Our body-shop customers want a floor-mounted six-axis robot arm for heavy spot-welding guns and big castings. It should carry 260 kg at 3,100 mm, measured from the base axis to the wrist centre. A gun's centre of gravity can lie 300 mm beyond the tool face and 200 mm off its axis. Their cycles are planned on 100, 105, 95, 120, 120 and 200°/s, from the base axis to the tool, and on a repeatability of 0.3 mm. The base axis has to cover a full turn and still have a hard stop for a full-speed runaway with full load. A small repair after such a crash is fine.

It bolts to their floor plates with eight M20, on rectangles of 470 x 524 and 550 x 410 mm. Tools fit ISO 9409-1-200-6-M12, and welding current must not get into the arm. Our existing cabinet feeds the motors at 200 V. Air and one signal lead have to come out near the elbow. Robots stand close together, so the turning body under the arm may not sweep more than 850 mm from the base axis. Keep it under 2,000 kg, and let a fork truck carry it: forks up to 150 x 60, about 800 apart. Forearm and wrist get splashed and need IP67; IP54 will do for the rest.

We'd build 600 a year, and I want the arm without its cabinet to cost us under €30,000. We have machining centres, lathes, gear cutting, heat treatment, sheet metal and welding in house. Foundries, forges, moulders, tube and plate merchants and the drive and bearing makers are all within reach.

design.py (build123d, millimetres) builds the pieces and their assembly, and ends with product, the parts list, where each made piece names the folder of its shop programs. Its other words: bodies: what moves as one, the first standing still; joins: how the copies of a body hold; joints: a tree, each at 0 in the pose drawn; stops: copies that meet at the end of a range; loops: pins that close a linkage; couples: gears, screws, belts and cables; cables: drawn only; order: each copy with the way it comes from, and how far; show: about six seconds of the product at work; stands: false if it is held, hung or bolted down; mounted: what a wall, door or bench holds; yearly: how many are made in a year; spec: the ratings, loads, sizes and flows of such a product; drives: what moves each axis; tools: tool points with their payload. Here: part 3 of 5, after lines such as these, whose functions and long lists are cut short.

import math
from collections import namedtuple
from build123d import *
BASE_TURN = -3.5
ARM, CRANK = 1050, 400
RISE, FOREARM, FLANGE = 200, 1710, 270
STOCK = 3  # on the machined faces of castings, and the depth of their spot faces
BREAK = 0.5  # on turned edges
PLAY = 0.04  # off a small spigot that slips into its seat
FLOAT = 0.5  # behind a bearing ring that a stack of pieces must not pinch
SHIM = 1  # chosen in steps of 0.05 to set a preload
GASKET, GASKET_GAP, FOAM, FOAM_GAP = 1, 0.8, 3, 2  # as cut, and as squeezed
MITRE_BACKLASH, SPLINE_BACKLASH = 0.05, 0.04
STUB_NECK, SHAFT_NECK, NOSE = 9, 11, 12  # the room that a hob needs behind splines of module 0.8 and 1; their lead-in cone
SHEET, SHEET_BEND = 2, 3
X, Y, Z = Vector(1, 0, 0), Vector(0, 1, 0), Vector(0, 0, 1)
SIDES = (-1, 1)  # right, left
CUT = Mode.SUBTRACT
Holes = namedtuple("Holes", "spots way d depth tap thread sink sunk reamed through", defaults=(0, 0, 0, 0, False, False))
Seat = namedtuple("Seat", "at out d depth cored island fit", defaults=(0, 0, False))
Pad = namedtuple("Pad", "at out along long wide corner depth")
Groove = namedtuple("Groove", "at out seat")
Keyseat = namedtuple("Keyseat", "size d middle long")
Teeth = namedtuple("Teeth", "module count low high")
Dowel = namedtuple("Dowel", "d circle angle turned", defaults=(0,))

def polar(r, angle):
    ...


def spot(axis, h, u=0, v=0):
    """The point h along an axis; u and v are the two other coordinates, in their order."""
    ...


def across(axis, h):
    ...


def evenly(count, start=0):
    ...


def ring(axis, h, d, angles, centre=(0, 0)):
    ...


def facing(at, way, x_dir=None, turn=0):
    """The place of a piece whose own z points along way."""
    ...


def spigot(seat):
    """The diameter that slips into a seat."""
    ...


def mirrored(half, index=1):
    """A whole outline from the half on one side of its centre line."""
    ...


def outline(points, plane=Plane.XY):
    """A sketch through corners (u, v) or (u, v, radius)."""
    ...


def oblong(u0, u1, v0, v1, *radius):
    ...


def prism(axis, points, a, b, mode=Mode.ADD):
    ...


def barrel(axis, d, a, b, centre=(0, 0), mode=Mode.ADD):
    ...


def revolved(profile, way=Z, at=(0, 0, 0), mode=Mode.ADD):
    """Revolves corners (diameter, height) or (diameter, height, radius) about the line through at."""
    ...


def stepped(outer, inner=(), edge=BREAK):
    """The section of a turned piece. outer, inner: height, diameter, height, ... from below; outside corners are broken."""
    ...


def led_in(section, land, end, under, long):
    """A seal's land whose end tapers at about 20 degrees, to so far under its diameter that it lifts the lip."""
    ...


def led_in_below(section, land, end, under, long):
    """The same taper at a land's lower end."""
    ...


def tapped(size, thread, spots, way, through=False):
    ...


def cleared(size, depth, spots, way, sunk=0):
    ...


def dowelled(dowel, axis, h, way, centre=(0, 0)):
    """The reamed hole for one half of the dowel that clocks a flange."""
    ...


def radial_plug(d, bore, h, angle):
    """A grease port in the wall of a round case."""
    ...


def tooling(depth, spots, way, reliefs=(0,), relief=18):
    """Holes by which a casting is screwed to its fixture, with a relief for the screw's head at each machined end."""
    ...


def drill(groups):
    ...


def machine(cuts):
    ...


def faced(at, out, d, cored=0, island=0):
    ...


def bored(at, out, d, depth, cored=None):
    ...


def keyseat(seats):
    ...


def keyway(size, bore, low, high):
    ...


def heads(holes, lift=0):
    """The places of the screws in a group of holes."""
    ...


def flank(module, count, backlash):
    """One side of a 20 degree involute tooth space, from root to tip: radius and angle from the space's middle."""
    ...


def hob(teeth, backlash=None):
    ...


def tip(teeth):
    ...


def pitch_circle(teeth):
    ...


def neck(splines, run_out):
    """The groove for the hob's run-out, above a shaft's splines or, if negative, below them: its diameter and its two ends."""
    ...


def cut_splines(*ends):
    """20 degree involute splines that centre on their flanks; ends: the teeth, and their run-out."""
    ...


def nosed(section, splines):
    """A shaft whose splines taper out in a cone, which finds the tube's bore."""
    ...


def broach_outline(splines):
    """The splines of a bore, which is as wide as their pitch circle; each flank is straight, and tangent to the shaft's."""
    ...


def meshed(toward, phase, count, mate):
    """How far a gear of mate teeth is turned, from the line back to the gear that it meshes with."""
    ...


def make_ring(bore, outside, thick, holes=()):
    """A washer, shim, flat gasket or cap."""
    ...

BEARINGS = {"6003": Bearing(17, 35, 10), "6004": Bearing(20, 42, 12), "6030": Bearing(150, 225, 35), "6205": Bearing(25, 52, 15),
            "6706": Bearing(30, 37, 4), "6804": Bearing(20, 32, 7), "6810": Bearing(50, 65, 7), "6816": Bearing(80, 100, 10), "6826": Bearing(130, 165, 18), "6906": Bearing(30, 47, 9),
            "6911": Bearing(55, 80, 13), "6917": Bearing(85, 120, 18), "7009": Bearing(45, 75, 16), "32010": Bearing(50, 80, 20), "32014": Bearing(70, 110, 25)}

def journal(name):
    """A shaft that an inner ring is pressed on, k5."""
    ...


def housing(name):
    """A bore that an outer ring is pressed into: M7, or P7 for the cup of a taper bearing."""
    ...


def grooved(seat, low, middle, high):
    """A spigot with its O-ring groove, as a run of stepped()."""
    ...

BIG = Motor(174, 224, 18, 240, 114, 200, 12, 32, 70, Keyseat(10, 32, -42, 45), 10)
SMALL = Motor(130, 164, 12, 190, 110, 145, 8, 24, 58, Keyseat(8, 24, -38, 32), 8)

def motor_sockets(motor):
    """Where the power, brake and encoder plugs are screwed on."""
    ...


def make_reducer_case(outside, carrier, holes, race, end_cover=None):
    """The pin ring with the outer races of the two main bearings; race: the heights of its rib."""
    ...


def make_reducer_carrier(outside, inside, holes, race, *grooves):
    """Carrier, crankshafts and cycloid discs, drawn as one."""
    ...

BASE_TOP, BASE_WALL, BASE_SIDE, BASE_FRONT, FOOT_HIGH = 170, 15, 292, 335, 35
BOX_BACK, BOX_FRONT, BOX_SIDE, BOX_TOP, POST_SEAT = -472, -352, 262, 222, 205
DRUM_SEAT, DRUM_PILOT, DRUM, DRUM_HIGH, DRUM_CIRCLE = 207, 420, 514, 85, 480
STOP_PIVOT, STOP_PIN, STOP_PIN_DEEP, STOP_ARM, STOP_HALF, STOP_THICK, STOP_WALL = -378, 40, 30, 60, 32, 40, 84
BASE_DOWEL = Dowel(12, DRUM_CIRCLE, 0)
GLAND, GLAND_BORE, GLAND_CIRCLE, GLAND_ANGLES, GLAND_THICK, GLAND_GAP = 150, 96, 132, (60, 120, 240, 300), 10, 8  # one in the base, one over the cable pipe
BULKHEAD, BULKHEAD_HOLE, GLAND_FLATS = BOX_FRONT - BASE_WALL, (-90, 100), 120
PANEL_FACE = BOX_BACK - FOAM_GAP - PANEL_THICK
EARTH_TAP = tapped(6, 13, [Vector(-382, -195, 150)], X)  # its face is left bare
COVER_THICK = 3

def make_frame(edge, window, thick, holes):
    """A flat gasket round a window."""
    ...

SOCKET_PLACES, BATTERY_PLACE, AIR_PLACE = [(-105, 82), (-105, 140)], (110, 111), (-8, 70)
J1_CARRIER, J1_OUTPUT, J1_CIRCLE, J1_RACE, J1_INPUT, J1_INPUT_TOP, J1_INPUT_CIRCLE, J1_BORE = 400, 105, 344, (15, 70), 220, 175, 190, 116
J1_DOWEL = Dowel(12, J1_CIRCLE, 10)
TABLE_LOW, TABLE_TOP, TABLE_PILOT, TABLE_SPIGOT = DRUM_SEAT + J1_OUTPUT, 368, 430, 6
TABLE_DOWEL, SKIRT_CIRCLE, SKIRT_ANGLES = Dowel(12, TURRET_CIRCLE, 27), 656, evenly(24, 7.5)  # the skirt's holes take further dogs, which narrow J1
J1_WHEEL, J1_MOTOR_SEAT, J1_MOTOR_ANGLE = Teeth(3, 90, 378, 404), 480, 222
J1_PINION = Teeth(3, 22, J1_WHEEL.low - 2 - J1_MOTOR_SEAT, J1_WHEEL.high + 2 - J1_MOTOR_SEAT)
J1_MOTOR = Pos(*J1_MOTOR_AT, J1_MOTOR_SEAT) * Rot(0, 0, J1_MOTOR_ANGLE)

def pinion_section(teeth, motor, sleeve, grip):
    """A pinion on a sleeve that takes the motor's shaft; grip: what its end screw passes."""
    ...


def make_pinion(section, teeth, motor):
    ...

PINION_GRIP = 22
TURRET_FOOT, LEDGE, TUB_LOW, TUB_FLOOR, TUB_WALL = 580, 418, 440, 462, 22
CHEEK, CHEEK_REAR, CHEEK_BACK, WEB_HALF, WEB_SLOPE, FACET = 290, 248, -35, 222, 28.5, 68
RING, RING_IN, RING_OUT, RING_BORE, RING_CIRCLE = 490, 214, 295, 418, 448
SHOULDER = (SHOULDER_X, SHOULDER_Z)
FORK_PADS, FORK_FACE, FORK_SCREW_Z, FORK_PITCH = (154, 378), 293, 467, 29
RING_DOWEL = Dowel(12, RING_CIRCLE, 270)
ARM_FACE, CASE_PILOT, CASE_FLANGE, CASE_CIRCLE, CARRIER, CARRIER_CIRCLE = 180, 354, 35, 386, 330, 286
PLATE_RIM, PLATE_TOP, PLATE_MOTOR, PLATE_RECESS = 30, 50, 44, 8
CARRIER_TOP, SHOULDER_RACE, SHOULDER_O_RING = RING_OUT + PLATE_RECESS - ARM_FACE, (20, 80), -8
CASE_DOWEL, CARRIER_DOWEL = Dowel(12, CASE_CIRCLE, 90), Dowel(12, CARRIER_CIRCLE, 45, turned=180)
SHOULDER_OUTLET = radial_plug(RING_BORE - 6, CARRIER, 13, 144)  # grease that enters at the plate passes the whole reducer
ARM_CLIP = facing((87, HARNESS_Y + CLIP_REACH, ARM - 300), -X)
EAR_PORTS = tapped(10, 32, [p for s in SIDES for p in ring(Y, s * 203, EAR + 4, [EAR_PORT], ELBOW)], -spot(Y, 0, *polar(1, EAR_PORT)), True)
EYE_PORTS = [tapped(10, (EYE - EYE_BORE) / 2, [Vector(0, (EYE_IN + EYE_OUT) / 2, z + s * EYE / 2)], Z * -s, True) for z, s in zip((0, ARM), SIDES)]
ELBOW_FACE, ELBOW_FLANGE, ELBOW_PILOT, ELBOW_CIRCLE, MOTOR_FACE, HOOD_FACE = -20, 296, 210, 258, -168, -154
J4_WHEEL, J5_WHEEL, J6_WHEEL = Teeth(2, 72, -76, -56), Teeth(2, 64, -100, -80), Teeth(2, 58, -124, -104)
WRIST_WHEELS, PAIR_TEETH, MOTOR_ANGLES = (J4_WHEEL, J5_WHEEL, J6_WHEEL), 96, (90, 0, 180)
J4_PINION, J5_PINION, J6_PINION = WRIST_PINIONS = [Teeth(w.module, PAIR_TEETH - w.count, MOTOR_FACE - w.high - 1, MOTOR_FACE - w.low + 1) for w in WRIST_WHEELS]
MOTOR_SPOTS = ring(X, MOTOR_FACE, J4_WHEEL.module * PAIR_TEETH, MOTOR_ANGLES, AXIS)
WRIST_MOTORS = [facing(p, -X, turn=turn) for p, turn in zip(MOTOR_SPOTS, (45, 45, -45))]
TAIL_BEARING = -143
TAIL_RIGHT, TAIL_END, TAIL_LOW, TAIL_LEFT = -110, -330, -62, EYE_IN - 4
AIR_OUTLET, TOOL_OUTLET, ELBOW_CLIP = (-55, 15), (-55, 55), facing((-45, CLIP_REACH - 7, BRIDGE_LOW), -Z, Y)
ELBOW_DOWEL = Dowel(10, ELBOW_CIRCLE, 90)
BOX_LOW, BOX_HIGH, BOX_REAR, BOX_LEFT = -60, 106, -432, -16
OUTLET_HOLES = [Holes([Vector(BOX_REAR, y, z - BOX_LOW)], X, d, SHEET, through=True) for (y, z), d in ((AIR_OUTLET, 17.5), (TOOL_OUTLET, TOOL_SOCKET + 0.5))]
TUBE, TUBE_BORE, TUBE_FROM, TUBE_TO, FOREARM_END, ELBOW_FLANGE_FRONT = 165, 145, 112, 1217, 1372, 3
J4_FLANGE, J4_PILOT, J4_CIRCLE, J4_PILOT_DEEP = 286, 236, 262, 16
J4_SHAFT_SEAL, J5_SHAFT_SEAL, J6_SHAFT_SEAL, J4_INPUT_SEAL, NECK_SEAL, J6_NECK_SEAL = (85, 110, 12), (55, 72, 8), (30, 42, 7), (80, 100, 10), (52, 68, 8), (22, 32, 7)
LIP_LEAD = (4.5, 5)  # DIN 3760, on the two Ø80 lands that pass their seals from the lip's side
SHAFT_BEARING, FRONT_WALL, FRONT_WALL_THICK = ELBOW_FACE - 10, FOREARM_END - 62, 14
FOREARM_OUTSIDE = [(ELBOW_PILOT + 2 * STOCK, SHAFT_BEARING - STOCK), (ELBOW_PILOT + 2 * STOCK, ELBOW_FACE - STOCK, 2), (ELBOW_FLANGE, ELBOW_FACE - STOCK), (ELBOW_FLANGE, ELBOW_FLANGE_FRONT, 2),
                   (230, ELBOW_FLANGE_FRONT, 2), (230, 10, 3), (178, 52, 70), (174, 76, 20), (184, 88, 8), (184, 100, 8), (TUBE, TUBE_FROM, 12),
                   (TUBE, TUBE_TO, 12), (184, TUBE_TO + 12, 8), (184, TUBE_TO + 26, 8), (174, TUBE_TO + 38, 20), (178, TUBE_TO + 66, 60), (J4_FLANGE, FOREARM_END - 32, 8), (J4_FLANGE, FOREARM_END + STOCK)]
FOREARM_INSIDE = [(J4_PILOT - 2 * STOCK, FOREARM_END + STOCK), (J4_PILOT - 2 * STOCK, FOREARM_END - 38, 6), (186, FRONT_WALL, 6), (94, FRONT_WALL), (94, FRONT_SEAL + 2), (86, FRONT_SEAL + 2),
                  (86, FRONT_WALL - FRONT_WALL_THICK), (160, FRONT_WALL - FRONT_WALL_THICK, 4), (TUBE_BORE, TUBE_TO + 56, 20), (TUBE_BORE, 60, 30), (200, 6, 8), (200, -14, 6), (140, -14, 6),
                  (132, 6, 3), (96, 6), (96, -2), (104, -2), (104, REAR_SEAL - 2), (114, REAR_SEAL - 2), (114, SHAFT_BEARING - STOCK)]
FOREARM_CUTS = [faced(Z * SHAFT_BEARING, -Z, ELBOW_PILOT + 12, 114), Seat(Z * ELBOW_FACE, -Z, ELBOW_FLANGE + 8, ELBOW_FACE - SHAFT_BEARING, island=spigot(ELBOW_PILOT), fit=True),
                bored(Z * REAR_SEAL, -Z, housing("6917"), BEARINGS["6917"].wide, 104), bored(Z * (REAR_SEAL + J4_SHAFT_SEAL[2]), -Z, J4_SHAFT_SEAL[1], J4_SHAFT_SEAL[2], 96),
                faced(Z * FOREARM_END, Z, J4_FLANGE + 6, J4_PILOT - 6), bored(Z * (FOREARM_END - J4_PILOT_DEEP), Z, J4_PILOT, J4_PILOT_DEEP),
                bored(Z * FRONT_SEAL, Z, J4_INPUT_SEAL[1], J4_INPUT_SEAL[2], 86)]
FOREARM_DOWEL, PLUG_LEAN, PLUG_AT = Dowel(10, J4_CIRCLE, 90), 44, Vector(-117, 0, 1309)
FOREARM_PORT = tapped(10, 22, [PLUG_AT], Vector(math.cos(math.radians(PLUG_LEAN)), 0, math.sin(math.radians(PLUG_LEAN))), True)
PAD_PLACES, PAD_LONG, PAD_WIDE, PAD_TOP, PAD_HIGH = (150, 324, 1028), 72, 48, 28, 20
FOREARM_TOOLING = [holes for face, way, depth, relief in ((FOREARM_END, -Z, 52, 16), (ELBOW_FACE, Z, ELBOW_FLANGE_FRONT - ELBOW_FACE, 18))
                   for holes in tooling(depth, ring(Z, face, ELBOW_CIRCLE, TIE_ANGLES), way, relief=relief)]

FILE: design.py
FOREARM_HOLES = [cleared(12, ELBOW_FLANGE_FRONT - ELBOW_FACE, ring(Z, ELBOW_FLANGE_FRONT, ELBOW_CIRCLE, evenly(18)), -Z, STOCK), dowelled(ELBOW_DOWEL, Z, ELBOW_FACE, Z),
                 tapped(12, 22, ring(Z, FOREARM_END, J4_CIRCLE, evenly(12, 15)), -Z), dowelled(FOREARM_DOWEL, Z, FOREARM_END, -Z),
                 tapped(10, 14, [Vector(0, TUBE / 2 + PAD_HIGH, z) for z in PAD_PLACES], -Y), FOREARM_PORT]


def forearm_casting():
    with BuildPart() as forearm:
        revolved(FOREARM_OUTSIDE + FOREARM_INSIDE)
        for z in PAD_PLACES:
            with BuildSketch(across(Y, TUBE / 2 - 6)), Locations((0, z)):
                Ellipse(PAD_WIDE / 2, PAD_LONG / 2)
            with BuildSketch(across(Y, TUBE / 2 + PAD_HIGH)), Locations((0, z)):
                Ellipse(PAD_TOP / 2 - 1, PAD_TOP / 2 + 1)
            loft()
        revolved([(0, 0), (24, 0), (34, 9), (0, 9)], FOREARM_PORT.way, PLUG_AT)
    return forearm.part


def make_forearm():
    with BuildPart() as forearm:
        add(forearm_casting())
        machine(FOREARM_CUTS)
        drill(FOREARM_TOOLING + FOREARM_HOLES)
    return forearm.part


# Three shafts, one in the other. Each is a tube with a through-broached sleeve butt-welded to each end, dressed flush and straightened;
# it is set on its gear in retaining compound, and slides on its shaft at the wrist.
Shaft = namedtuple("Shaft", "d bore sleeve sleeve_long module start end")
J4_TUBE, J5_TUBE, J6_TUBE = SHAFTS = Shaft(80, 70, 80, 75, 2, 8, FOREARM_END - 82), Shaft(51, 40, 49.5, 70, 1, -49, FOREARM - 155), Shaft(31, 22, 29.5, 60, 1, -3, FOREARM - 212)
# A steady at mid-span carries each inner tube in the next: the first whirl is then at 4,400 rpm, and J6's, the fastest, turns at 2,200
# Its inner rings are set in retaining compound against the end of the tube's ground length; two O-rings hold it in the drawn bore, and damp it.
Steady = namedtuple("Steady", "bearing seat land at")
J5_STEADY, J6_STEADY = STEADIES = Steady("6810", J4_TUBE.bore, 60, 850), Steady("6706", J5_TUBE.bore, 34, 850)
STEADY_GAP, STEADY_PLAY, STEADY_CORD, STEADY_GROOVE, STEADY_RINGS = 16, 0.5, 2, (1.6, 2.8), (4.5, 11.5)


def tube_splines(shaft, low=0, high=0):
    return Teeth(shaft.module, shaft.bore // shaft.module, low, high)


GEAR_NECKS, GEAR_SPLINES_LONG = (22, 18, 14), 25  # the hob stays clear of the seals' lands
J4_SPLINES, J5_SPLINES, J6_SPLINES = GEAR_SPLINES = [tube_splines(t, t.start + n, t.start + n + GEAR_SPLINES_LONG) for t, n in zip(SHAFTS, GEAR_NECKS)]
J4_GEAR_END, J5_GEAR_END, J6_GEAR_END = ((splines, -n) for splines, n in zip(GEAR_SPLINES, GEAR_NECKS))


def gear_section(teeth, shoulder, bearing, seat, land, lead_in, nose, inside, tail=None):
    """land: where the journal ends, which carries a bearing and then a seal, and is hardened with the teeth; nose: the run beyond it."""
    section = stepped((*(tail or (teeth.low,)), tip(teeth), teeth.high, shoulder, seat, journal(bearing), land, *nose), inside and (*inside, nose[-1]))
    return led_in(section, journal(bearing), land, *lead_in)


J5_SEAL_LOW, J6_SEAL_LOW, J6_LAND = J4_WHEEL.low + BEARINGS["6911"].wide, J5_WHEEL.low + BEARINGS["6906"].wide, -79
J4_GEAR = gear_section(J4_WHEEL, 95, "6917", SHAFT_BEARING, J4_TUBE.start, (4.5, 6), (tip(J4_SPLINES), J4_SPLINES.high),
                       (J4_WHEEL.low, housing("6911"), J5_SEAL_LOW, J5_SHAFT_SEAL[1], J5_SEAL_LOW + J5_SHAFT_SEAL[2], 58))
J5_GEAR = gear_section(J5_WHEEL, 62, "6911", J4_WHEEL.low, J5_TUBE.start, (4, 5), (tip(J5_SPLINES), J5_SPLINES.high),
                       (J5_WHEEL.low, housing("6906"), J6_SEAL_LOW, J6_SHAFT_SEAL[1], J6_SEAL_LOW + J6_SHAFT_SEAL[2], 32))
J6_GEAR = gear_section(J6_WHEEL, 35, "6906", J5_WHEEL.low, J6_LAND, (3, 4), (journal("6906") - 3, J6_TUBE.start, tip(J6_SPLINES), J6_SPLINES.high),
                       (), (TAIL_BEARING, journal("6205"), TAIL_BEARING + 15, 32, J6_WHEEL.low))
J4_PINION_SECTION, J5_PINION_SECTION, J6_PINION_SECTION = (pinion_section(p, SMALL, 42, PINION_GRIP) for p in WRIST_PINIONS)


def make_gear(section, teeth, *splines):
    with BuildPart() as gear:
        revolved(section)
        hob(teeth)
        cut_splines(*splines)
    return gear.part


def make_j4_gear():
    return make_gear(J4_GEAR, J4_WHEEL, J4_GEAR_END)


def make_j5_gear():
    return make_gear(J5_GEAR, J5_WHEEL, J5_GEAR_END)


def make_j6_gear():
    return make_gear(J6_GEAR, J6_WHEEL, J6_GEAR_END)


def make_j4_pinion():
    return make_pinion(J4_PINION_SECTION, J4_PINION, SMALL)


def make_j5_pinion():
    return make_pinion(J5_PINION_SECTION, J5_PINION, SMALL)


def make_j6_pinion():
    return make_pinion(J6_PINION_SECTION, J6_PINION, SMALL)


def tube_ends(shaft):
    return shaft.start + shaft.sleeve_long, shaft.end - shaft.sleeve_long


def steady_seat(steady):
    """The diameter to which a tube is ground, from its steady to its front end."""
    return BEARINGS[steady.bearing].bore - PLAY / 2


def make_drive_tube(shaft, steady=None):
    low, high = tube_ends(shaft)
    with BuildPart() as tube:
        revolved(oblong(shaft.bore, shaft.d, low, high))
        if steady:
            revolved(oblong(steady_seat(steady), shaft.d, steady.at, high), mode=CUT)
    return tube.part


def make_j4_tube():
    return make_drive_tube(J4_TUBE)


def make_j5_tube():
    return make_drive_tube(J5_TUBE, J5_STEADY)


def make_j6_tube():
    return make_drive_tube(J6_TUBE, J6_STEADY)


def sleeve_section(shaft):
    return stepped((0, shaft.sleeve, shaft.sleeve_long), (0, shaft.bore, shaft.sleeve_long))


def make_spline_sleeve(shaft):
    with BuildPart() as sleeve:
        revolved(sleeve_section(shaft))
        prism(Z, broach_outline(tube_splines(shaft)), 0, shaft.sleeve_long, CUT)
    return sleeve.part


def make_j4_sleeve():
    return make_spline_sleeve(J4_TUBE)


def make_j5_sleeve():
    return make_spline_sleeve(J5_TUBE)


def make_j6_sleeve():
    return make_spline_sleeve(J6_TUBE)


def steady_bearings(steady):
    return steady.at, steady.at + BEARINGS[steady.bearing].wide + STEADY_GAP


def steady_rings(steady):
    return [steady.at + BEARINGS[steady.bearing].wide + z for z in STEADY_RINGS]


def steady_grooves(steady):
    """For each O-ring, its groove's diameter and two ends."""
    deep, wide = STEADY_GROOVE
    return [(steady.seat - 2 * deep, z - wide / 2, z + wide / 2) for z in steady_rings(steady)]


def steady_section(steady):
    (first, second), wide, seat = steady_bearings(steady), BEARINGS[steady.bearing].wide, housing(steady.bearing)
    return stepped((first, steady.seat - STEADY_PLAY, second + wide), (first, seat, first + wide, steady.land, second, seat, second + wide), 0.3)


def make_steady(steady):
    with BuildPart() as carrier:
        revolved(steady_section(steady))
        for d, low, high in steady_grooves(steady):
            revolved(oblong(d, steady.seat, low, high), mode=CUT)
    return carrier.part


def make_j5_steady():
    return make_steady(J5_STEADY)


def make_j6_steady():
    return make_steady(J6_STEADY)


def make_steady_ring(steady):
    with BuildPart() as o_ring:
        Torus((steady_grooves(steady)[0][0] + STEADY_CORD) / 2, STEADY_CORD / 2)
    return o_ring.part


# ---------------------------------------------------------------- wrist: the origin is where J4, J5 and J6 meet
J4_CASE_FLANGE, J4_CARRIER, J4_OUTPUT, J4_OUTPUT_CIRCLE, J4_RACE, J4_O_RING = 22, 208, 87, 184, (15, 60), -7
J4_CASE_HOLES = cleared(12, J4_CASE_FLANGE, ring(Z, J4_CASE_FLANGE, J4_CIRCLE, evenly(12, 15)), -Z)
J4_CARRIER_TAPS = tapped(8, 20, ring(Z, J4_OUTPUT, J4_OUTPUT_CIRCLE, evenly(24, 7.5)), -Z)
J4_INPUT_SPLINES, J4_GROOVE, J4_DOWEL = tube_splines(J4_TUBE, 92, 136), Groove(Z * J4_OUTPUT, Z, 150), Dowel(8, 166, 90)
J4_OUTLET, J4_CARRIER_SEAL = radial_plug(238, J4_CARRIER, 70, 0), 58


def make_j4_case():
    return make_reducer_case((*grooved(J4_PILOT, -14, J4_O_RING, 0), J4_FLANGE, J4_CASE_FLANGE, 238, J4_OUTPUT - 6), J4_CARRIER,
                             [J4_CASE_HOLES, dowelled(FOREARM_DOWEL, Z, 0, Z), J4_OUTLET], J4_RACE)


def make_j4_carrier():
    inside = (-10, 80.1, 20, 90.1, 50, 82, J4_CARRIER_SEAL, J4_INPUT_SEAL[1], 72, 130, J4_OUTPUT)
    return make_reducer_carrier((-10, spigot(J4_CARRIER), J4_OUTPUT), inside, [J4_CARRIER_TAPS, dowelled(J4_DOWEL, Z, J4_OUTPUT, -Z)], J4_RACE, J4_GROOVE)


def make_j4_input():
    """z points back into the forearm."""
    end, d, splines = J4_INPUT_SPLINES.high, J4_INPUT_SEAL[0], (J4_INPUT_SPLINES, -16)
    land = neck(*splines)[1]
    section = led_in(stepped((-70, d, -49.95, 90, -20.05, d, land, tip(J4_INPUT_SPLINES), end), (-70, 55, end)), d, land, *LIP_LEAD)
    return make_turned(nosed(section, J4_INPUT_SPLINES), splines=[splines])


WRIST_BACK = FOREARM_END + J4_OUTPUT - FOREARM
WRIST_FLANGE, WRIST_FLANGE_FRONT, NECK, NECK_BORE, DISC, DISC_FACE, DISC_BACK, DISC_PILOT, DISC_CIRCLE = 238, -219, 128, 98, 230, -68, -46, 108, 190
DISC_ANGLES = [s * (90 + 12.5 * k) for s in SIDES for k in range(-2, 3)]  # where a driver passes the swing housing's gear case
DISC_DOWEL, WRIST_OUTLET = Dowel(10, DISC_CIRCLE, 0), tapped(10, 16, [Z * 70], -Z, True)
NECK_FLANGE, NECK_FLANGE_THICK, NECK_CIRCLE = 124, 10, 110
CARTRIDGE, CARTRIDGE_NOSE, CARTRIDGE_LOW, CARTRIDGE_STEP, CARTRIDGE_TOP, CARTRIDGE_CIRCLE = 80, 56, 38, 55, 96, 66
COLLAR, COLLAR_LOW = 85, CARTRIDGE_TOP - 2  # it keeps the J5 support bearing against its shoulder
SUPPORT_BEARING = COLLAR_LOW - BEARINGS["6816"].wide
WRIST_BOLT_SUNK, BUMPER_SEAT, BUMPER = 9, 61, (-196, -146, 14, 6)


def cartridge_seat(x, top):
    return [bored(Vector(x, CARTRIDGE_STEP, 0), Y, CARTRIDGE, top - CARTRIDGE_STEP, 50), bored(Vector(x, 33, 0), Y, CARTRIDGE_NOSE, CARTRIDGE_STEP - 33)]


def cartridge_taps(x):
    return tapped(5, 15, ring(Y, CARTRIDGE_STEP, CARTRIDGE_CIRCLE, evenly(4, 45), (x, 0)), -Y)


def cartridge_core(x, top):
    revolved(stepped((30, 50, CARTRIDGE_STEP + 2, CARTRIDGE - 6, top), edge=0), Y, (x, 0, 0), CUT)


WRIST_CUTS = [faced(X * (WRIST_BACK - 4), -X, WRIST_FLANGE + 6, 198), bored(X * WRIST_BACK, -X, J4_CARRIER, 4, 114),
              bored(X * (WRIST_BACK + NECK_FLANGE_THICK), -X, NECK_FLANGE + 1, NECK_FLANGE_THICK, NECK_BORE - 6), bored(X * -208, -X, NECK_BORE, -208 - WRIST_BACK - NECK_FLANGE_THICK),
              faced(Y * DISC_FACE, -Y, DISC + 6, DISC_PILOT - 6), bored(Y * (DISC_FACE + 8), -Y, DISC_PILOT, 8), faced(Y * 68, Y, 112, 70), *cartridge_seat(0, 68)]
WRIST_HOLES = [cleared(8, WRIST_FLANGE_FRONT - WRIST_BACK, ring(X, WRIST_FLANGE_FRONT, J4_OUTPUT_CIRCLE, evenly(24, 7.5)), -X, WRIST_BOLT_SUNK),
               cleared(10, DISC_BACK - DISC_FACE, ring(Y, DISC_BACK, DISC_CIRCLE, DISC_ANGLES), -Y, STOCK),
               tapped(5, 12, ring(X, WRIST_BACK + NECK_FLANGE_THICK, NECK_CIRCLE, evenly(4, 45)), X), cartridge_taps(0),
               dowelled(J4_DOWEL, X, WRIST_BACK, X), dowelled(DISC_DOWEL, Y, DISC_FACE, Y), WRIST_OUTLET,
               *(tapped(6, 10, [Vector(-240, s * 121, z) for z in (-30, 30)], -Y * s) for s in SIDES)]

def wrist_body_casting():
    with BuildPart() as body:
        revolved([(0, WRIST_BACK - STOCK), (198, WRIST_BACK - STOCK), (200, WRIST_BACK - 4 - STOCK), (WRIST_FLANGE, WRIST_BACK - 4 - STOCK), (WRIST_FLANGE, -229, 3), (212, WRIST_FLANGE_FRONT, 3),
                  (NECK, WRIST_FLANGE_FRONT, 9), (NECK, -2), (0, -2)], X)
        revolved([(0, DISC_FACE - STOCK), (DISC - 2, DISC_FACE - STOCK), (DISC, DISC_BACK, 4), (140, DISC_BACK, 8), (138, 65, 12), (106, 66.5), (104, 68 + STOCK), (0, 68 + STOCK)], Y)
        for s in SIDES:
            prism(Y, oblong(-250, -230, -42, 42, 4), s * 100, s * 121)
            prism(Z, oblong(BUMPER[0] - 2, BUMPER[1] + 2, -30, 30, 4), s * BUMPER_SEAT, s * 70, CUT)
        revolved([(0, -270), (114, -270), (114, WRIST_BACK + 8), (NECK_BORE - 6, WRIST_BACK + 8), (NECK_BORE - 6, -210), (NECK_BORE + 2, -210), (NECK_BORE + 2, -5), (0, -5)], X, mode=CUT)
        revolved([(0, -80), (DISC_PILOT - 6, -80), (DISC_PILOT - 6, -57), (108, -54), (108, 35, 12), (0, 35)], Y, mode=CUT)
        cartridge_core(0, 80)
    return body.part


def make_wrist_body():
    with BuildPart() as body:
        add(wrist_body_casting())
        machine(WRIST_CUTS)
        drill(WRIST_HOLES)
    return body.part


BUMPER_SHAPE = oblong(BUMPER[0], BUMPER[1], -BUMPER[2], BUMPER[2], 4)


def make_wrist_bumper():
    with BuildPart() as bumper:
        prism(Z, BUMPER_SHAPE, 0, BUMPER[3])
    return bumper.part


# A shim behind each hub sets the gear's mounting distance, and so the pair's backlash; the J5 pinion's is chosen first, for its shaft carries J6's.
Mitre = namedtuple("Mitre", "module count face front back hub")  # back: the face that its shim lies on
BIG_MITRE, SMALL_MITRE = Mitre(3, 30, 16, 36, 64, 60), Mitre(2.5, 20, 11, 19, 38, 28)
WASHER, WASHER_THICK, STUB_LONG, STUB_CLEAR = 26, 3, 18, 20.6
STUB = Teeth(0.8, 23, SMALL_MITRE.back - STUB_LONG, SMALL_MITRE.back - SHIM - STUB_NECK)  # the splines on a 20 mm shaft's end
J5_STUB = STUB._replace(low=BIG_MITRE.front + 1, high=BIG_MITRE.back - SHIM - STUB_NECK)
NECK_BEARINGS, PILOT_BEARINGS = (120, BIG_MITRE.back), (SMALL_MITRE.back, SMALL_MITRE.back + BEARINGS["6804"].wide, 135)
NECK_GAP, PILOT_GAP = (NECK_BEARINGS[1] + BEARINGS["7009"].wide, NECK_BEARINGS[0]), (PILOT_BEARINGS[1] + BEARINGS["6804"].wide, PILOT_BEARINGS[2])
NUT_SEAT, NUT_THICK, NUT_PITCH = NECK_BEARINGS[0] + BEARINGS["7009"].wide, 13, 1.5
PILOT_SEAL = PILOT_BEARINGS[2] + BEARINGS["6804"].wide
J6_NECK_LAND = PILOT_SEAL + 10


def make_mitre(gear, splines=None):
    """A stock ground mitre gear, finished with splines or, without them, with a keyway for the J5 bevel shaft."""
    bore = pitch_circle(splines) if splines else BEARINGS["7009"].bore
    cone, slant = gear.module * gear.count / math.sqrt(2), math.sqrt(0.5)
    toe, back = 1 - gear.face / cone, gear.back - SHIM
    def on_back_cone(height, scale=1):
        return 2 * (cone + height) * slant * scale, (cone - height) * slant * scale
    heel = on_back_cone(-1.6 * gear.module)
    inside = [(STUB_CLEAR, back), (STUB_CLEAR, splines.high), (bore, splines.high), (bore, gear.front)] if splines else [
        (bore + 1, back), (bore, back - BREAK), (bore, gear.front + BREAK), (bore + 1, gear.front)]
    with BuildPart() as mitre:
        revolved([(2 * (2 * cone * slant * toe - gear.front), gear.front), on_back_cone(gear.module, toe), on_back_cone(gear.module), heel, (gear.hub, heel[1]), (gear.hub, back), *inside])
        side = [polar(r, a) for r, a in flank(gear.module, 2 * cone / gear.module, MITRE_BACKLASH)[::2]]
        space = mirrored([(u - cone, v) for u, v in side] + [(side[-1][0] - cone + 1, side[-1][1] + 0.6)])
        ends = [outline([(u * k, v * k) for u, v in space], Plane(Vector(slant, 0, slant) * cone * k, (slant, 0, -slant), (slant, 0, slant))) for k in (toe - 0.1, 1.05)]
        cutter = loft(ends, ruled=True, mode=Mode.PRIVATE)
        with PolarLocations(0, gear.count, 180 / gear.count):
            add(cutter, mode=CUT)
        if splines:
            prism(Z, broach_outline(splines), gear.front, splines.high, CUT)
        else:
            keyway(J5_BEVEL_KEY.size, bore, gear.front, back)
    return mitre.part


NECK_CARTRIDGE = stepped((BIG_MITRE.back, 92, 205, spigot(NECK_BORE), -WRIST_BACK - NECK_FLANGE_THICK, NECK_FLANGE, -WRIST_BACK - 0.5),
                         (BIG_MITRE.back, housing("7009"), NECK_GAP[0], NECK_SEAL[1], NECK_GAP[0] + NECK_SEAL[2], 64, NECK_BEARINGS[0], housing("7009"), NUT_SEAT, 78, -WRIST_BACK - 0.5))
NECK_CARTRIDGE_HOLES = cleared(5, NECK_FLANGE_THICK - 0.5, ring(Z, -WRIST_BACK - 0.5, NECK_CIRCLE, evenly(4, 45)), -Z)
CROSS_CARTRIDGE = led_in_below(stepped((CARTRIDGE_LOW, CARTRIDGE_NOSE - 0.2, CARTRIDGE_STEP, journal("6816"), COLLAR_LOW, COLLAR, CARTRIDGE_TOP),
                                       (CARTRIDGE_LOW, housing("6004"), CARTRIDGE_LOW + 12, 36, CARTRIDGE_TOP - 12.2, housing("6004"), CARTRIDGE_TOP)), journal("6816"), CARTRIDGE_STEP, *LIP_LEAD)
CROSS_CARTRIDGE_HOLES = cleared(5, CARTRIDGE_TOP - CARTRIDGE_STEP, ring(Z, CARTRIDGE_TOP, CARTRIDGE_CIRCLE, evenly(4, 45)), -Z, 6)
J5_BEVEL_SPLINES, J6_BEVEL_SPLINES = tube_splines(J5_TUBE, 161, 205), tube_splines(J6_TUBE, 218, 252)  # J5's cone finds its tube 10 mm before J6's
J5_BEVEL_SHAFT = nosed(stepped((BIG_MITRE.front - 3, 52, BIG_MITRE.front, journal("7009"), NUT_SEAT + NUT_THICK + 1, tip(J5_BEVEL_SPLINES), J5_BEVEL_SPLINES.high),
                               (BIG_MITRE.front - 3, housing("6804"), PILOT_GAP[0], 27, PILOT_GAP[1] - FLOAT, housing("6804"), PILOT_SEAL + J6_NECK_SEAL[2], 33, J5_BEVEL_SPLINES.high)), J5_BEVEL_SPLINES)
J5_BEVEL_KEY = Keyseat(6, BEARINGS["7009"].bore, 51, 20)  # small, as the hollow shaft's wall is thin; the nut clamps the pinion too
J6_BEVEL_SHAFT = nosed(stepped((STUB.low, journal("6804"), PILOT_SEAL, J6_NECK_SEAL[0], J6_NECK_LAND, tip(J6_BEVEL_SPLINES), J6_BEVEL_SPLINES.high)), J6_BEVEL_SPLINES)
NECK_SPACER = stepped((NECK_GAP[0], NECK_SEAL[0], NECK_GAP[1]), (NECK_GAP[0], 45.1, NECK_GAP[1]))  # matched to the cartridge's shoulders, it sets the bearings' preload
PILOT_SPACER = stepped((PILOT_GAP[0], 24, PILOT_GAP[1]), (PILOT_GAP[0], 21, PILOT_GAP[1]), 0.2)
STUB_TAP = tapped(6, 15, [Z * STUB.low], Z)
SPUR_STUB = STUB._replace(low=CARTRIDGE_TOP + STUB_NECK, high=CARTRIDGE_TOP + STUB_LONG)
CROSS_BEARINGS = (CARTRIDGE_LOW, CARTRIDGE_TOP - BEARINGS["6004"].wide)
CROSS_SHAFT = stepped((STUB.low, journal("6004"), CROSS_BEARINGS[0] + BEARINGS["6004"].wide, 25, CROSS_BEARINGS[1], journal("6004"), SPUR_STUB.high))
CROSS_TAPS = [STUB_TAP, tapped(6, 15, [Z * SPUR_STUB.high], -Z)]
J5_BEVEL_ENDS, J6_BEVEL_ENDS, CROSS_ENDS = [(J5_BEVEL_SPLINES, -SHAFT_NECK)], [(STUB, STUB_NECK), (J6_BEVEL_SPLINES, -SHAFT_NECK)], [(STUB, STUB_NECK), (SPUR_STUB, -STUB_NECK)]
SPUR = Teeth(2.5, 26, 99, 119)
IDLER_X = SPUR.module * SPUR.count
NOSE_X, SPUR_WASHER_SEAT, IDLER_LOW = 2 * IDLER_X, SPUR_STUB.high + 1, 98
IDLER_BEARINGS, IDLER_FLOOR = (IDLER_LOW, IDLER_LOW + 12), IDLER_LOW - 5
WRIST_GEAR = stepped((CARTRIDGE_TOP, 26, SPUR.low, tip(SPUR), SPUR.high), (CARTRIDGE_TOP, STUB_CLEAR, SPUR_STUB.low, pitch_circle(STUB), SPUR_WASHER_SEAT, WASHER + 1, SPUR.high))
IDLER_GEAR = stepped((SPUR.low, tip(SPUR), SPUR.high), (SPUR.low, housing("6003"), IDLER_LOW + 10, 31, IDLER_LOW + 12, housing("6003"), SPUR.high))
IDLER_PIN = stepped((IDLER_FLOOR, journal("6003"), IDLER_LOW + 22.2, 22, IDLER_LOW + 25), (IDLER_FLOOR, 6.6, IDLER_LOW + 18, 11, IDLER_LOW + 25))  # it bottoms, and its head stays clear
SHAFT_WASHER = stepped((0, WASHER, WASHER_THICK), (0, 6.6, WASHER_THICK), 0.3)


def make_turned(section, holes=(), keys=(), splines=()):
    with BuildPart() as piece:
        revolved(section)
        cut_splines(*splines)
        keyseat(keys)
        drill(holes)
    return piece.part


def make_neck_cartridge():
    return make_turned(NECK_CARTRIDGE, [NECK_CARTRIDGE_HOLES])


def make_cross_cartridge():
    return make_turned(CROSS_CARTRIDGE, [CROSS_CARTRIDGE_HOLES])


def make_j5_bevel_shaft():
    return make_turned(J5_BEVEL_SHAFT, keys=[J5_BEVEL_KEY], splines=J5_BEVEL_ENDS)


def make_j6_bevel_shaft():
    return make_turned(J6_BEVEL_SHAFT, [STUB_TAP], splines=J6_BEVEL_ENDS)


def make_cross_shaft():
    return make_turned(CROSS_SHAFT, CROSS_TAPS, splines=CROSS_ENDS)


def make_neck_spacer():
    return make_turned(NECK_SPACER)


def make_pilot_spacer():
    return make_turned(PILOT_SPACER)


def make_idler_pin():
    return make_turned(IDLER_PIN)


def make_shaft_washer():
    return make_turned(SHAFT_WASHER)


def make_wrist_gear():
    with BuildPart() as gear:
        add(make_gear(WRIST_GEAR, SPUR))
        prism(Z, broach_outline(STUB), SPUR_STUB.low, SPUR_WASHER_SEAT, CUT)
    return gear.part


def make_idler_gear():
    return make_gear(IDLER_GEAR, SPUR)


def make_locknut():
    """GUK M45x1.5: it clamps pinion, bearings and spacer, a tube spanner turns it, and its nylon ring locks it; the ring is not drawn."""
    with BuildPart() as nut:
        revolved(stepped((0, 56, 2, 65, NUT_THICK), (0, 45, NUT_THICK)))
        with PolarLocations(32.5, 4):
            Box(5, 6, 3 * NUT_THICK, mode=CUT)
    return nut.part


SWING_RING, SWING_IN, SWING_FACE, SWING_BORE, SWING_CIRCLE = 284, 72, -128, 230, 256
SWING_FRONT, J6_FLANGE, J6_FLAT, J6_PILOT, J6_CIRCLE = 187, 236, 104, 190, 216
J6_FLATS = oblong(-J6_FLANGE, J6_FLANGE, -J6_FLAT, J6_FLAT)
J6_BOLTS = [middle + a for middle in evenly(4, 45) for a in (-13, 0, 13)]  # none at the flats, or beside the gear case
CASE_FACE, CHAMBER_FLOOR, SUPPORT_SEAL, OBLONG_THICK, OBLONG_EDGE = 125, 96.5, (80, 95, 8), 9, 1
SUPPORT_SHOULDER, J5_DOWEL, J6_DOWEL = SUPPORT_BEARING - FLOAT, Dowel(8, SWING_CIRCLE, 0), Dowel(8, J6_CIRCLE, 180)
J6_INLET = tapped(10, 14, [Vector(170, 0, J6_FLAT)], -Z)._replace(depth=J6_FLAT - 26)  # into the last mitre pair's chamber
SUPPORT_SEAL_SEAT = bored(Y * (SUPPORT_SHOULDER - SUPPORT_SEAL[2]), Y, SUPPORT_SEAL[1], SUPPORT_SEAL[2], 84)
OBLONG = oblong(-78, 185, -80, 80, 45)
CHAMBER = mirrored([(-55, 62, 52), (NOSE_X + 45, 42, 40)])
OBLONG_SCREWS = [(x, s * z) for s in SIDES for x, z in ((-52, 54), (25, 69), (85, 69), (160, 54))]
SWING_CUTS = [faced(Y * SWING_FACE, -Y, SWING_RING + 6, SWING_BORE - 6), bored(Y * (1 - SWING_IN), -Y, SWING_BORE, -SWING_FACE - SWING_IN + 1),
              faced(X * SWING_FRONT, X, J6_FLANGE + 6, J6_PILOT - 6), bored(X * (SWING_FRONT - 8), X, J6_PILOT, 8, 56),
              Pad(Vector(53.5, CASE_FACE, 0), Y, X, 270, 168, 45, STOCK + 1), bored(Y * SUPPORT_SHOULDER, Y, BEARINGS["6816"].outside, CHAMBER_FLOOR - SUPPORT_SHOULDER, 89),
              SUPPORT_SEAL_SEAT, Seat(Vector(NOSE_X, COLLAR_LOW - FLOAT, 0), Y, COLLAR + 1, CHAMBER_FLOOR - COLLAR_LOW + FLOAT, CARTRIDGE - 6),
              *cartridge_seat(NOSE_X, COLLAR_LOW - FLOAT), faced(Vector(IDLER_X, IDLER_LOW, 0), Y, 26), bored(Vector(IDLER_X, IDLER_FLOOR, 0), Y, 17, IDLER_LOW - IDLER_FLOOR, 0)]
SWING_TOOLING = tooling(-SWING_FACE - SWING_IN, ring(Y, SWING_FACE, SWING_CIRCLE, (90, 150, 210, 270)), Y, relief=14)
SWING_HOLES = [tapped(10, 22, ring(Y, SWING_FACE, SWING_CIRCLE, evenly(12, 15)), Y), tapped(8, 13, ring(X, SWING_FRONT, J6_CIRCLE, J6_BOLTS), -X),
               tapped(6, 12, [Vector(x, CASE_FACE, z) for x, z in OBLONG_SCREWS], -Y), cartridge_taps(NOSE_X), tapped(6, 14, [Vector(IDLER_X, IDLER_FLOOR, 0)], -Y),
               dowelled(J5_DOWEL, Y, SWING_FACE, Y), dowelled(J6_DOWEL, X, SWING_FRONT, -X), J6_INLET]


def swing_housing_casting():
    with BuildPart() as swing:
        prism(Y, mirrored([(170, 119), (NOSE_X - 47, 0, 38)])[:-1] + [(170, -119)], -100, 100)
        barrel(X, J6_FLANGE - 2, 0, SWING_FRONT, mode=Mode.INTERSECT)
        revolved([(0, 166), (J6_FLANGE, 166, 3), (J6_FLANGE, SWING_FRONT + STOCK), (0, SWING_FRONT + STOCK)], X)
        prism(X, J6_FLATS, 0, SWING_FRONT + STOCK, Mode.INTERSECT)
        barrel(Y, DISC + 8, -SWING_IN - 5, -35, mode=CUT)
        loft([outline(oblong(y, -SWING_IN - 0.5, -z, z, r), across(X, x)) for x, y, z, r in ((55, -124, 128, 12), (172, -108, 84, 16))], ruled=True)
        revolved([(0, SWING_IN), (SWING_RING, SWING_IN, 8), (SWING_RING, STOCK - SWING_FACE), (0, STOCK - SWING_FACE)], -Y)
        prism(Y, OBLONG, SWING_IN, CASE_FACE + STOCK)
        revolved([(0, 44), (96, 44, 6), (102, SWING_IN + 2), (0, SWING_IN + 2)], Y, (NOSE_X, 0, 0))
        barrel(Y, SWING_BORE - 6, -140, 1 - SWING_IN, mode=CUT)
        prism(Y, CHAMBER, CHAMBER_FLOOR, CASE_FACE + 5, CUT)
        barrel(Y, 22, CHAMBER_FLOOR - 1, IDLER_LOW + 2, (IDLER_X, 0))
        revolved(stepped((SWING_IN - 1, 84, SWING_IN + 6, 89, SUPPORT_SHOULDER + 2, 94, CHAMBER_FLOOR + 1), edge=0), Y, mode=CUT)
        revolved([(0, -28), (59, -28, 8), (59, 35), (0, 35)], Y, (NOSE_X, 0, 0), CUT)
        revolved([(0, -85), (59, -85, 20), (59, -38, 4), (0, -38)], Y, (NOSE_X, 0, 0), CUT)  # a dry pocket that evens the walls
        revolved(stepped((NOSE_X, 57, SWING_FRONT - 6, J6_PILOT - 6, SWING_FRONT + 5), edge=0), X, mode=CUT)
        cartridge_core(NOSE_X, CHAMBER_FLOOR + 1)
    return swing.part


def make_swing_housing():
    with BuildPart() as swing:
        add(swing_housing_casting())
        machine(SWING_CUTS)
        drill(SWING_TOOLING + SWING_HOLES)
    return swing.part


GASKET_HOLES = cleared(6, GASKET, [Vector(x, z, GASKET) for x, z in OBLONG_SCREWS], -Z)
OBLONG_PLUGS = [(-28, 40), (-28, -40), (152, 0)]
OBLONG_HOLES = [cleared(6, OBLONG_THICK, [Vector(x, z, OBLONG_THICK) for x, z in OBLONG_SCREWS], -Z, 4),
                tapped(10, OBLONG_THICK, [Vector(x, z, OBLONG_THICK) for x, z in OBLONG_PLUGS], -Z, True)]


def make_oblong_gasket():
    return make_frame(OBLONG, CHAMBER, GASKET, GASKET_HOLES)


def make_oblong_cover():
    with BuildPart() as cover:
        prism(Z, OBLONG, 0, OBLONG_THICK)
        chamfer(cover.edges().group_by(Axis.Z)[-1], OBLONG_EDGE)
        drill(OBLONG_HOLES)
    return cover.part


# J5 reducer: z points to the right, from the swing housing's face.
J5_CASE_FLANGE, J5_CARRIER, J5_RACE, J5_O_RINGS, ROUND_THICK = 12, 212, (-35, -5), (-10, 16), 20
J5_FACE = SWING_FACE - DISC_FACE
J5_GROOVE = Groove(Z * J5_FACE, -Z, J4_GROOVE.seat)
J5_CASE_HOLES = cleared(10, J5_CASE_FLANGE, ring(Z, J5_CASE_FLANGE, SWING_CIRCLE, evenly(12, 15)), -Z)
J5_CARRIER_TAPS = tapped(10, 24, ring(Z, J5_FACE, DISC_CIRCLE, DISC_ANGLES), Z)
J5_INPUT_TAP = tapped(6, 15, [Z * J5_STUB.low], Z)
J5_GREASE_WAYS = Holes(ring(Z, 14, 84, evenly(3, 90)), -Z, 10, 20 - J5_FACE, through=True)  # grease from the cover's port passes round the input shaft, and through these to the mitre gears
ROUND_COVER = stepped((0, SWING_RING, ROUND_THICK), (0, SWING_BORE, 9, 0, ROUND_THICK), 1)
ROUND_COVER_HOLES = [cleared(10, ROUND_THICK, ring(Z, ROUND_THICK, SWING_CIRCLE, evenly(12, 15)), -Z, 10),
                     tapped(10, ROUND_THICK - 9, [Z * ROUND_THICK], -Z, True)._replace(sink=26, sunk=2)]


def make_j5_case():
    outside = (*grooved(SWING_BORE, -52, J5_O_RINGS[0], 0), SWING_RING - 1, *grooved(SWING_BORE, J5_CASE_FLANGE, J5_O_RINGS[1], J5_CASE_FLANGE + 8))
    return make_reducer_case(outside, J5_CARRIER,
                             [J5_CASE_HOLES, dowelled(J5_DOWEL, Z, 0, Z)._replace(depth=J5_CASE_FLANGE, through=True)], J5_RACE, oblong(33, J5_CARRIER + 2, 15, J5_CASE_FLANGE + 8))


def make_j5_carrier():
    return make_reducer_carrier((J5_FACE - 6, spigot(DISC_PILOT), J5_FACE, J5_CARRIER, 14), (J5_FACE - 6, 70, J5_FACE + 2, 30.1, -40, 44.1, -10, 30.1, 8, 110, 14),
                                [J5_CARRIER_TAPS, dowelled(DISC_DOWEL, Z, J5_FACE, Z), J5_GREASE_WAYS], J5_RACE, J5_GROOVE)


def make_j5_input():
    """z runs from the wrist's centre."""
    section = stepped((J5_STUB.low, tip(STUB), BIG_MITRE.back, 30, -SWING_FACE - 39.95, 44, -SWING_FACE - 10.05, 30, -SWING_FACE + 16))
    return make_turned(section, [J5_INPUT_TAP], splines=[(J5_STUB, STUB_NECK)])


def make_round_cover():
    return make_turned(ROUND_COVER, ROUND_COVER_HOLES)


J6_CASE_FLANGE, J6_CARRIER, J6_OUTPUT, J6_OUTPUT_CIRCLE, J6_RACE, J6_O_RING = 14, 176, 62, 140, (12, 42), -3.5
J6_CASE_HOLES = cleared(8, J6_CASE_FLANGE, ring(Z, J6_CASE_FLANGE, J6_CIRCLE, J6_BOLTS), -Z)
J6_CARRIER_TAPS = tapped(10, 22, ring(Z, J6_OUTPUT, J6_OUTPUT_CIRCLE, evenly(12, 15)), -Z)
FLANGE_DOWEL, J6_OUTLET = Dowel(10, J6_OUTPUT_CIRCLE, 0), radial_plug(201, J6_CARRIER, 50, 0)


def make_j6_case():
    with BuildPart() as case:
        add(make_reducer_case((*grooved(J6_PILOT, -7, J6_O_RING, 0), J6_FLANGE, J6_CASE_FLANGE, 201, J6_OUTPUT - 5), J6_CARRIER,
                              [J6_CASE_HOLES, dowelled(J6_DOWEL, Z, 0, Z), J6_OUTLET], J6_RACE))
        prism(Z, J6_FLATS, -J6_OUTPUT, J6_OUTPUT, Mode.INTERSECT)
    return case.part


def make_j6_carrier():
    return make_reducer_carrier((-4, spigot(J6_CARRIER), J6_OUTPUT), (-4, 22.1, 10, 36.1, 40, 0, J6_OUTPUT), [J6_CARRIER_TAPS, dowelled(FLANGE_DOWEL, Z, J6_OUTPUT, -Z)], J6_RACE)


def make_j6_input():
    """z runs from the apex of the last mitre pair."""
    face = SWING_FRONT - NOSE_X
    return make_turned(stepped((STUB.low, tip(STUB), SMALL_MITRE.back, 22, face + 10.05, 36, face + 39.95)), [STUB_TAP], splines=[(STUB, STUB_NECK)])


# Tool flange and adapter, ISO 9409-1-200-6-M12: six M12 on Ø200, and Ø12 H7 dowel holes midway between two of them; z runs from the wrist's centre.
TOOL, TOOL_CIRCLE, TOOL_PILOT, TOOL_BORE, DOWEL, INSULATOR, ADAPTER = 250, 200, 125, 115, 12, 3, 29
HEAD_WASHER, STEEL_WASHER, WASHER_SEAT = 2, 6, 32  # the steel washer spreads a screw's load over the insulating one
TOOL_BACK, TOOL_FACE = SWING_FRONT + J6_OUTPUT, FLANGE + INSULATOR + ADAPTER
TOOL_BOLTS, TOOL_DOWELS = evenly(6, 45), (15, 195)  # the flange's pattern; the adapter's face has it again, turned
FACE_BOLTS, FACE_DOWELS = evenly(6), (90, 270)
TOOL_FLANGE = stepped((TOOL_BACK - 4, 222, FLANGE - 11, TOOL, FLANGE), (TOOL_BACK - 4, J6_CARRIER, TOOL_BACK, 100, FLANGE), 1)
TOOL_FLANGE_HOLES = [cleared(10, FLANGE - TOOL_BACK, ring(Z, FLANGE, J6_OUTPUT_CIRCLE, evenly(12, 15)), -Z, 11),
                     tapped(12, FLANGE - TOOL_BACK + 4, ring(Z, FLANGE, TOOL_CIRCLE, TOOL_BOLTS), -Z, True),
                     Holes(ring(Z, FLANGE, TOOL_CIRCLE, TOOL_DOWELS), -Z, DOWEL, 13, reamed=True), dowelled(FLANGE_DOWEL, Z, TOOL_BACK, Z)]
INSULATOR_HOLES = [cleared(12, INSULATOR, ring(Z, INSULATOR, TOOL_CIRCLE, TOOL_BOLTS), -Z), Holes(ring(Z, INSULATOR, TOOL_CIRCLE, TOOL_DOWELS), -Z, DOWEL + 0.5, INSULATOR, through=True)]
TOOL_ADAPTER = stepped((FLANGE + INSULATOR, TOOL, TOOL_FACE), (FLANGE + INSULATOR, TOOL_BORE, TOOL_FACE - 10, TOOL_PILOT, TOOL_FACE), 1.5)
TOOL_ADAPTER_HOLES = [cleared(12, ADAPTER, ring(Z, TOOL_FACE, TOOL_CIRCLE, TOOL_BOLTS), -Z, 13 + STEEL_WASHER + HEAD_WASHER)._replace(sink=WASHER_SEAT),
                      tapped(12, 20, ring(Z, TOOL_FACE, TOOL_CIRCLE, FACE_BOLTS), -Z)._replace(depth=24),
                      Holes(ring(Z, TOOL_FACE, TOOL_CIRCLE, FACE_DOWELS), -Z, DOWEL, ADAPTER, reamed=True, through=True),
                      Holes(ring(Z, FLANGE + INSULATOR, TOOL_CIRCLE, TOOL_DOWELS), Z, DOWEL, 16, reamed=True)]


def make_tool_flange():
    return make_turned(TOOL_FLANGE, TOOL_FLANGE_HOLES)


def make_insulator():
    """With the ceramic dowels and the washers under the screws, it keeps welding current out of the wrist."""
    return make_ring(TOOL_BORE, TOOL, INSULATOR, INSULATOR_HOLES)


def make_tool_adapter():
    return make_turned(TOOL_ADAPTER, TOOL_ADAPTER_HOLES)


# ---------------------------------------------------------------- places
SHOULDER_AT = spot(Y, 0, *SHOULDER)
ELBOW_AT = SHOULDER_AT + Z * ARM
WRIST_AT = ELBOW_AT + Z * RISE + X * FOREARM
ON_BASE, ON_SHOULDER, ON_ELBOW, ON_WRIST = Rot(0, 0, BASE_TURN), Pos(SHOULDER_AT), Pos(ELBOW_AT), Pos(WRIST_AT)
ON_DRUM, ON_FOREARM = Pos(0, 0, DRUM_SEAT), facing(ELBOW_AT + Z * RISE, X)
ON_SIDE_COVER, ON_PANEL = ON_BASE * facing(Y * -(BASE_SIDE + FOAM_GAP), -Y), ON_BASE * facing(X * PANEL_FACE, X)
ON_BASE_BACK = -Plane(ON_BASE).x_dir
PANEL_FITTINGS = [ON_PANEL * facing((*p, 0), -Z) for p in (*SOCKET_PLACES, BATTERY_PLACE, AIR_PLACE)]
ON_EARTH = ON_BASE * facing(EARTH_TAP.spots[0], -X, -Z)
ON_STOP = ON_BASE * Pos(STOP_PIVOT, 0, POST_SEAT)
GLAND_RINGS = [Pos(0, 0, TUB_FLOOR + GLAND_GAP), ON_BASE * facing((BULKHEAD - GLAND_GAP, *BULKHEAD_HOLE), -X, Z)]
GLAND_PLATES = [GLAND_RINGS[0] * Pos(0, 0, -GLAND_THICK), GLAND_RINGS[1] * Rot(180, 0, 0)]
HARNESS_CLIPS = [ON_SHOULDER * ARM_CLIP, ON_ELBOW * ELBOW_CLIP]

REDUCERS, PLATES, SHOULDER_MOTORS = ([facing(SHOULDER_AT + Y * s * y, Y * s, X * -s) for s in SIDES] for y in (ARM_FACE, RING_OUT, RING_OUT + PLATE_MOTOR))
CLAMPS = [facing(Y * y, -Y) for y in (-CHEEK_REAR, CHEEK_REAR + COVER_THICK)]
FORK_BRACKETS = [facing((x, s * FORK_FACE, FORK_SCREW_Z), Y * s, X * -s) for s in SIDES for x in FORK_PADS]
LINK_PINS = [facing(at - X * CRANK, Y) for at in (SHOULDER_AT, ELBOW_AT)]
ELBOW_PINS = [facing(ELBOW_AT, Y * s) for s in SIDES]
BIG_MOTORS, SMALL_MOTORS = [J1_MOTOR, *SHOULDER_MOTORS], [ON_ELBOW * m for m in WRIST_MOTORS]
BIG_ROTORS = [J1_MOTOR * Rot(0, 0, 180 + meshed(J1_MOTOR_ANGLE, 0, J1_WHEEL.count, J1_PINION.count)), *SHOULDER_MOTORS]
SMALL_ROTORS = [ON_ELBOW * facing(p, -X, turn=-a - 180 - meshed(a, 0, w.count, g.count)) for p, a, w, g in zip(MOTOR_SPOTS, MOTOR_ANGLES, WRIST_WHEELS, WRIST_PINIONS)]
POWER_PLUGS = [m * motor_sockets(motor)[0] * Rot(0, 0, turn)
               for m, motor, turn in zip(BIG_MOTORS + SMALL_MOTORS, [BIG] * 3 + [SMALL] * 3, (-90, -135, -45, 90, 90, 90))]
BRAKE_PLUGS, ENCODER_PLUGS = ([m * motor_sockets(motor)[k] for m, motor in zip(BIG_MOTORS + SMALL_MOTORS, [BIG] * 3 + [SMALL] * 3)] for k in (1, 2))
ON_HOOD, ON_BOX, ON_TRAY = ON_ELBOW * facing(X * HOOD_FACE, X), ON_ELBOW * Pos(0, 0, BOX_LOW), ON_ELBOW * Pos(0, 0, TAIL_LOW - SHEET)
AIR_UNIONS, ON_TOOL_SOCKET = [PANEL_FITTINGS[3], ON_BOX * heads(OUTLET_HOLES[0])[0]], ON_BOX * heads(OUTLET_HOLES[1])[0]
ON_J4, ON_NECK, ON_J5, ON_J6, ON_TOOL = (ON_FOREARM * Pos(0, 0, FOREARM_END), facing(WRIST_AT, -X), facing(WRIST_AT + Y * SWING_FACE, -Y),
                                         facing(WRIST_AT + X * SWING_FRONT, X), facing(WRIST_AT, X))
ON_ROUND_COVER, ON_OBLONG = ON_J5 * Pos(0, 0, J5_CASE_FLANGE), facing(WRIST_AT + Y * (CASE_FACE + GASKET_GAP), Y)
J5_INPUT = facing(WRIST_AT, -Y, turn=180 / BIG_MITRE.count)
CARTRIDGES, ON_IDLER = [facing(WRIST_AT + X * x, Y) for x in (0, NOSE_X)], facing(WRIST_AT + X * IDLER_X, Y)
FIRST_PHASE = 180 / SMALL_MITRE.count
IDLER_PHASE = 180 + meshed(0, FIRST_PHASE, SPUR.count, SPUR.count)
LAST_PHASE = 180 + meshed(0, IDLER_PHASE, SPUR.count, SPUR.count)
CROSS_SHAFTS = [c * Rot(0, 0, phase) for c, phase in zip(CARTRIDGES, (FIRST_PHASE, LAST_PHASE))]
J6_INPUT = facing(WRIST_AT + X * NOSE_X, X, turn=meshed(0, LAST_PHASE, SMALL_MITRE.count, SMALL_MITRE.count))
SMALL_MITRES = [ON_NECK, *CROSS_SHAFTS, J6_INPUT]
DOWELS = [(ON_BASE * ON_DRUM, 0, BASE_DOWEL), (ON_DRUM, J1_OUTPUT, J1_DOWEL), (Pos(), TABLE_TOP, TABLE_DOWEL), *((p, 0, RING_DOWEL) for p in PLATES),
          *((r, CARRIER_TOP, CARRIER_DOWEL) for r in REDUCERS), *((r, 0, CASE_DOWEL) for r in REDUCERS), (ON_FOREARM, ELBOW_FACE, ELBOW_DOWEL), (ON_J4, 0, FOREARM_DOWEL),
          (ON_J4, J4_OUTPUT, J4_DOWEL), (ON_J5, J5_FACE, DISC_DOWEL), (ON_J5, 0, J5_DOWEL), (ON_J6, 0, J6_DOWEL), (ON_J6, J6_OUTPUT, FLANGE_DOWEL)]
ON_LINK = ON_SHOULDER * Pos(-CRANK, 0, 0)
GREASE_PORTS = [place * p for place, port in (*((r, SHOULDER_OUTLET) for r in REDUCERS), (ON_SHOULDER, EAR_PORTS), *((ON_LINK, port) for port in EYE_PORTS), (ON_J4, J4_OUTLET),
                                             (ON_WRIST, WRIST_OUTLET), (ON_WRIST, J6_INLET), (ON_J6, J6_OUTLET)) for p in heads(port, -1)]


def dowels(d):
    """Their lands lie on the bolt circle, and their flanks look toward the pilot and away from it."""
    return [place * Rot(0, 0, dowel.angle) * Pos(dowel.circle / 2, 0, face) * Rot(dowel.turned, 0, 0) for place, face, dowel in DOWELS if dowel.d == d]


def up(height):
    return Pos(0, 0, height)


def down(height):
    return facing(Z * height, -Z)


def each(name, first, last=None):
    """The names of copies: the first so many, or from first to last."""
    return [f"{name}-{k}" for k in (range(first, last + 1) if last else range(1, first + 1))]


def put(copies, way=None, travel=60):
    return {"put": copies, **({"from": tuple(way.normalized()), "travel": travel} if way is not None else {})}


def singly(copies, way, travel):
    return [put([copy], way, travel) for copy in copies]


def steered(copy, *moves):
    return {"put": [copy], "path": [tuple(move) for move in moves]}


def group(name, *steps):
    return {"group": name, "steps": list(steps)}


def hinge(name, on, moves, at, axis, **more):
    return {"name": name, "type": "hinge", "on": on, "moves": moves, "at": tuple(at), "axis": tuple(axis), **more}


def driven(name, on, moves, at, way, low, high):
    """One of the six driven axes."""
    held = {f"J{k}": 0 for k in range(2, 7) if f"J{k}" != name}
    return hinge(name, on, moves, at, way, range=[low, high], after=held)


def splined(hub, shaft, place, splines):
    frame, tooth = Plane(place), Pos((pitch_circle(splines) + splines.module) / 2, 0, splines.low + 5)
    return {"between": [hub, shaft], "type": "slot", "at": tuple((place * tooth).position), "axis": tuple(frame.x_dir), "along": tuple(frame.z_dir)}


def geared(follows, drive, ratio, between, **more):
    return {"follows": follows, "drive": drive, "ratio": ratio, "between": between, **more}


def pose(seconds, *angles):
    return {"move": {f"J{k + 1}": angle for k, angle in enumerate(angles)}, "seconds": seconds}


# ---------------------------------------------------------------- harness
def stations(body, place, *points):
    """Points of a cable, each a place in the frame given and a heading."""
    return [[body, tuple((place * Pos(p)).position), tuple(((place * Pos(way)).position - place.position).normalized())] for p, way in points]


def bundled(offset, *points):
    """The same points for a lead that lies off the middle of a bundle which bends about y."""
    return [(Vector(p) + Y * offset[0] + Vector(way).normalized().cross(Y) * offset[1], way) for p, way in points]


def cable(d, through, finish="black rubber"):
    return {"d": d, "finish": finish, "through": through}
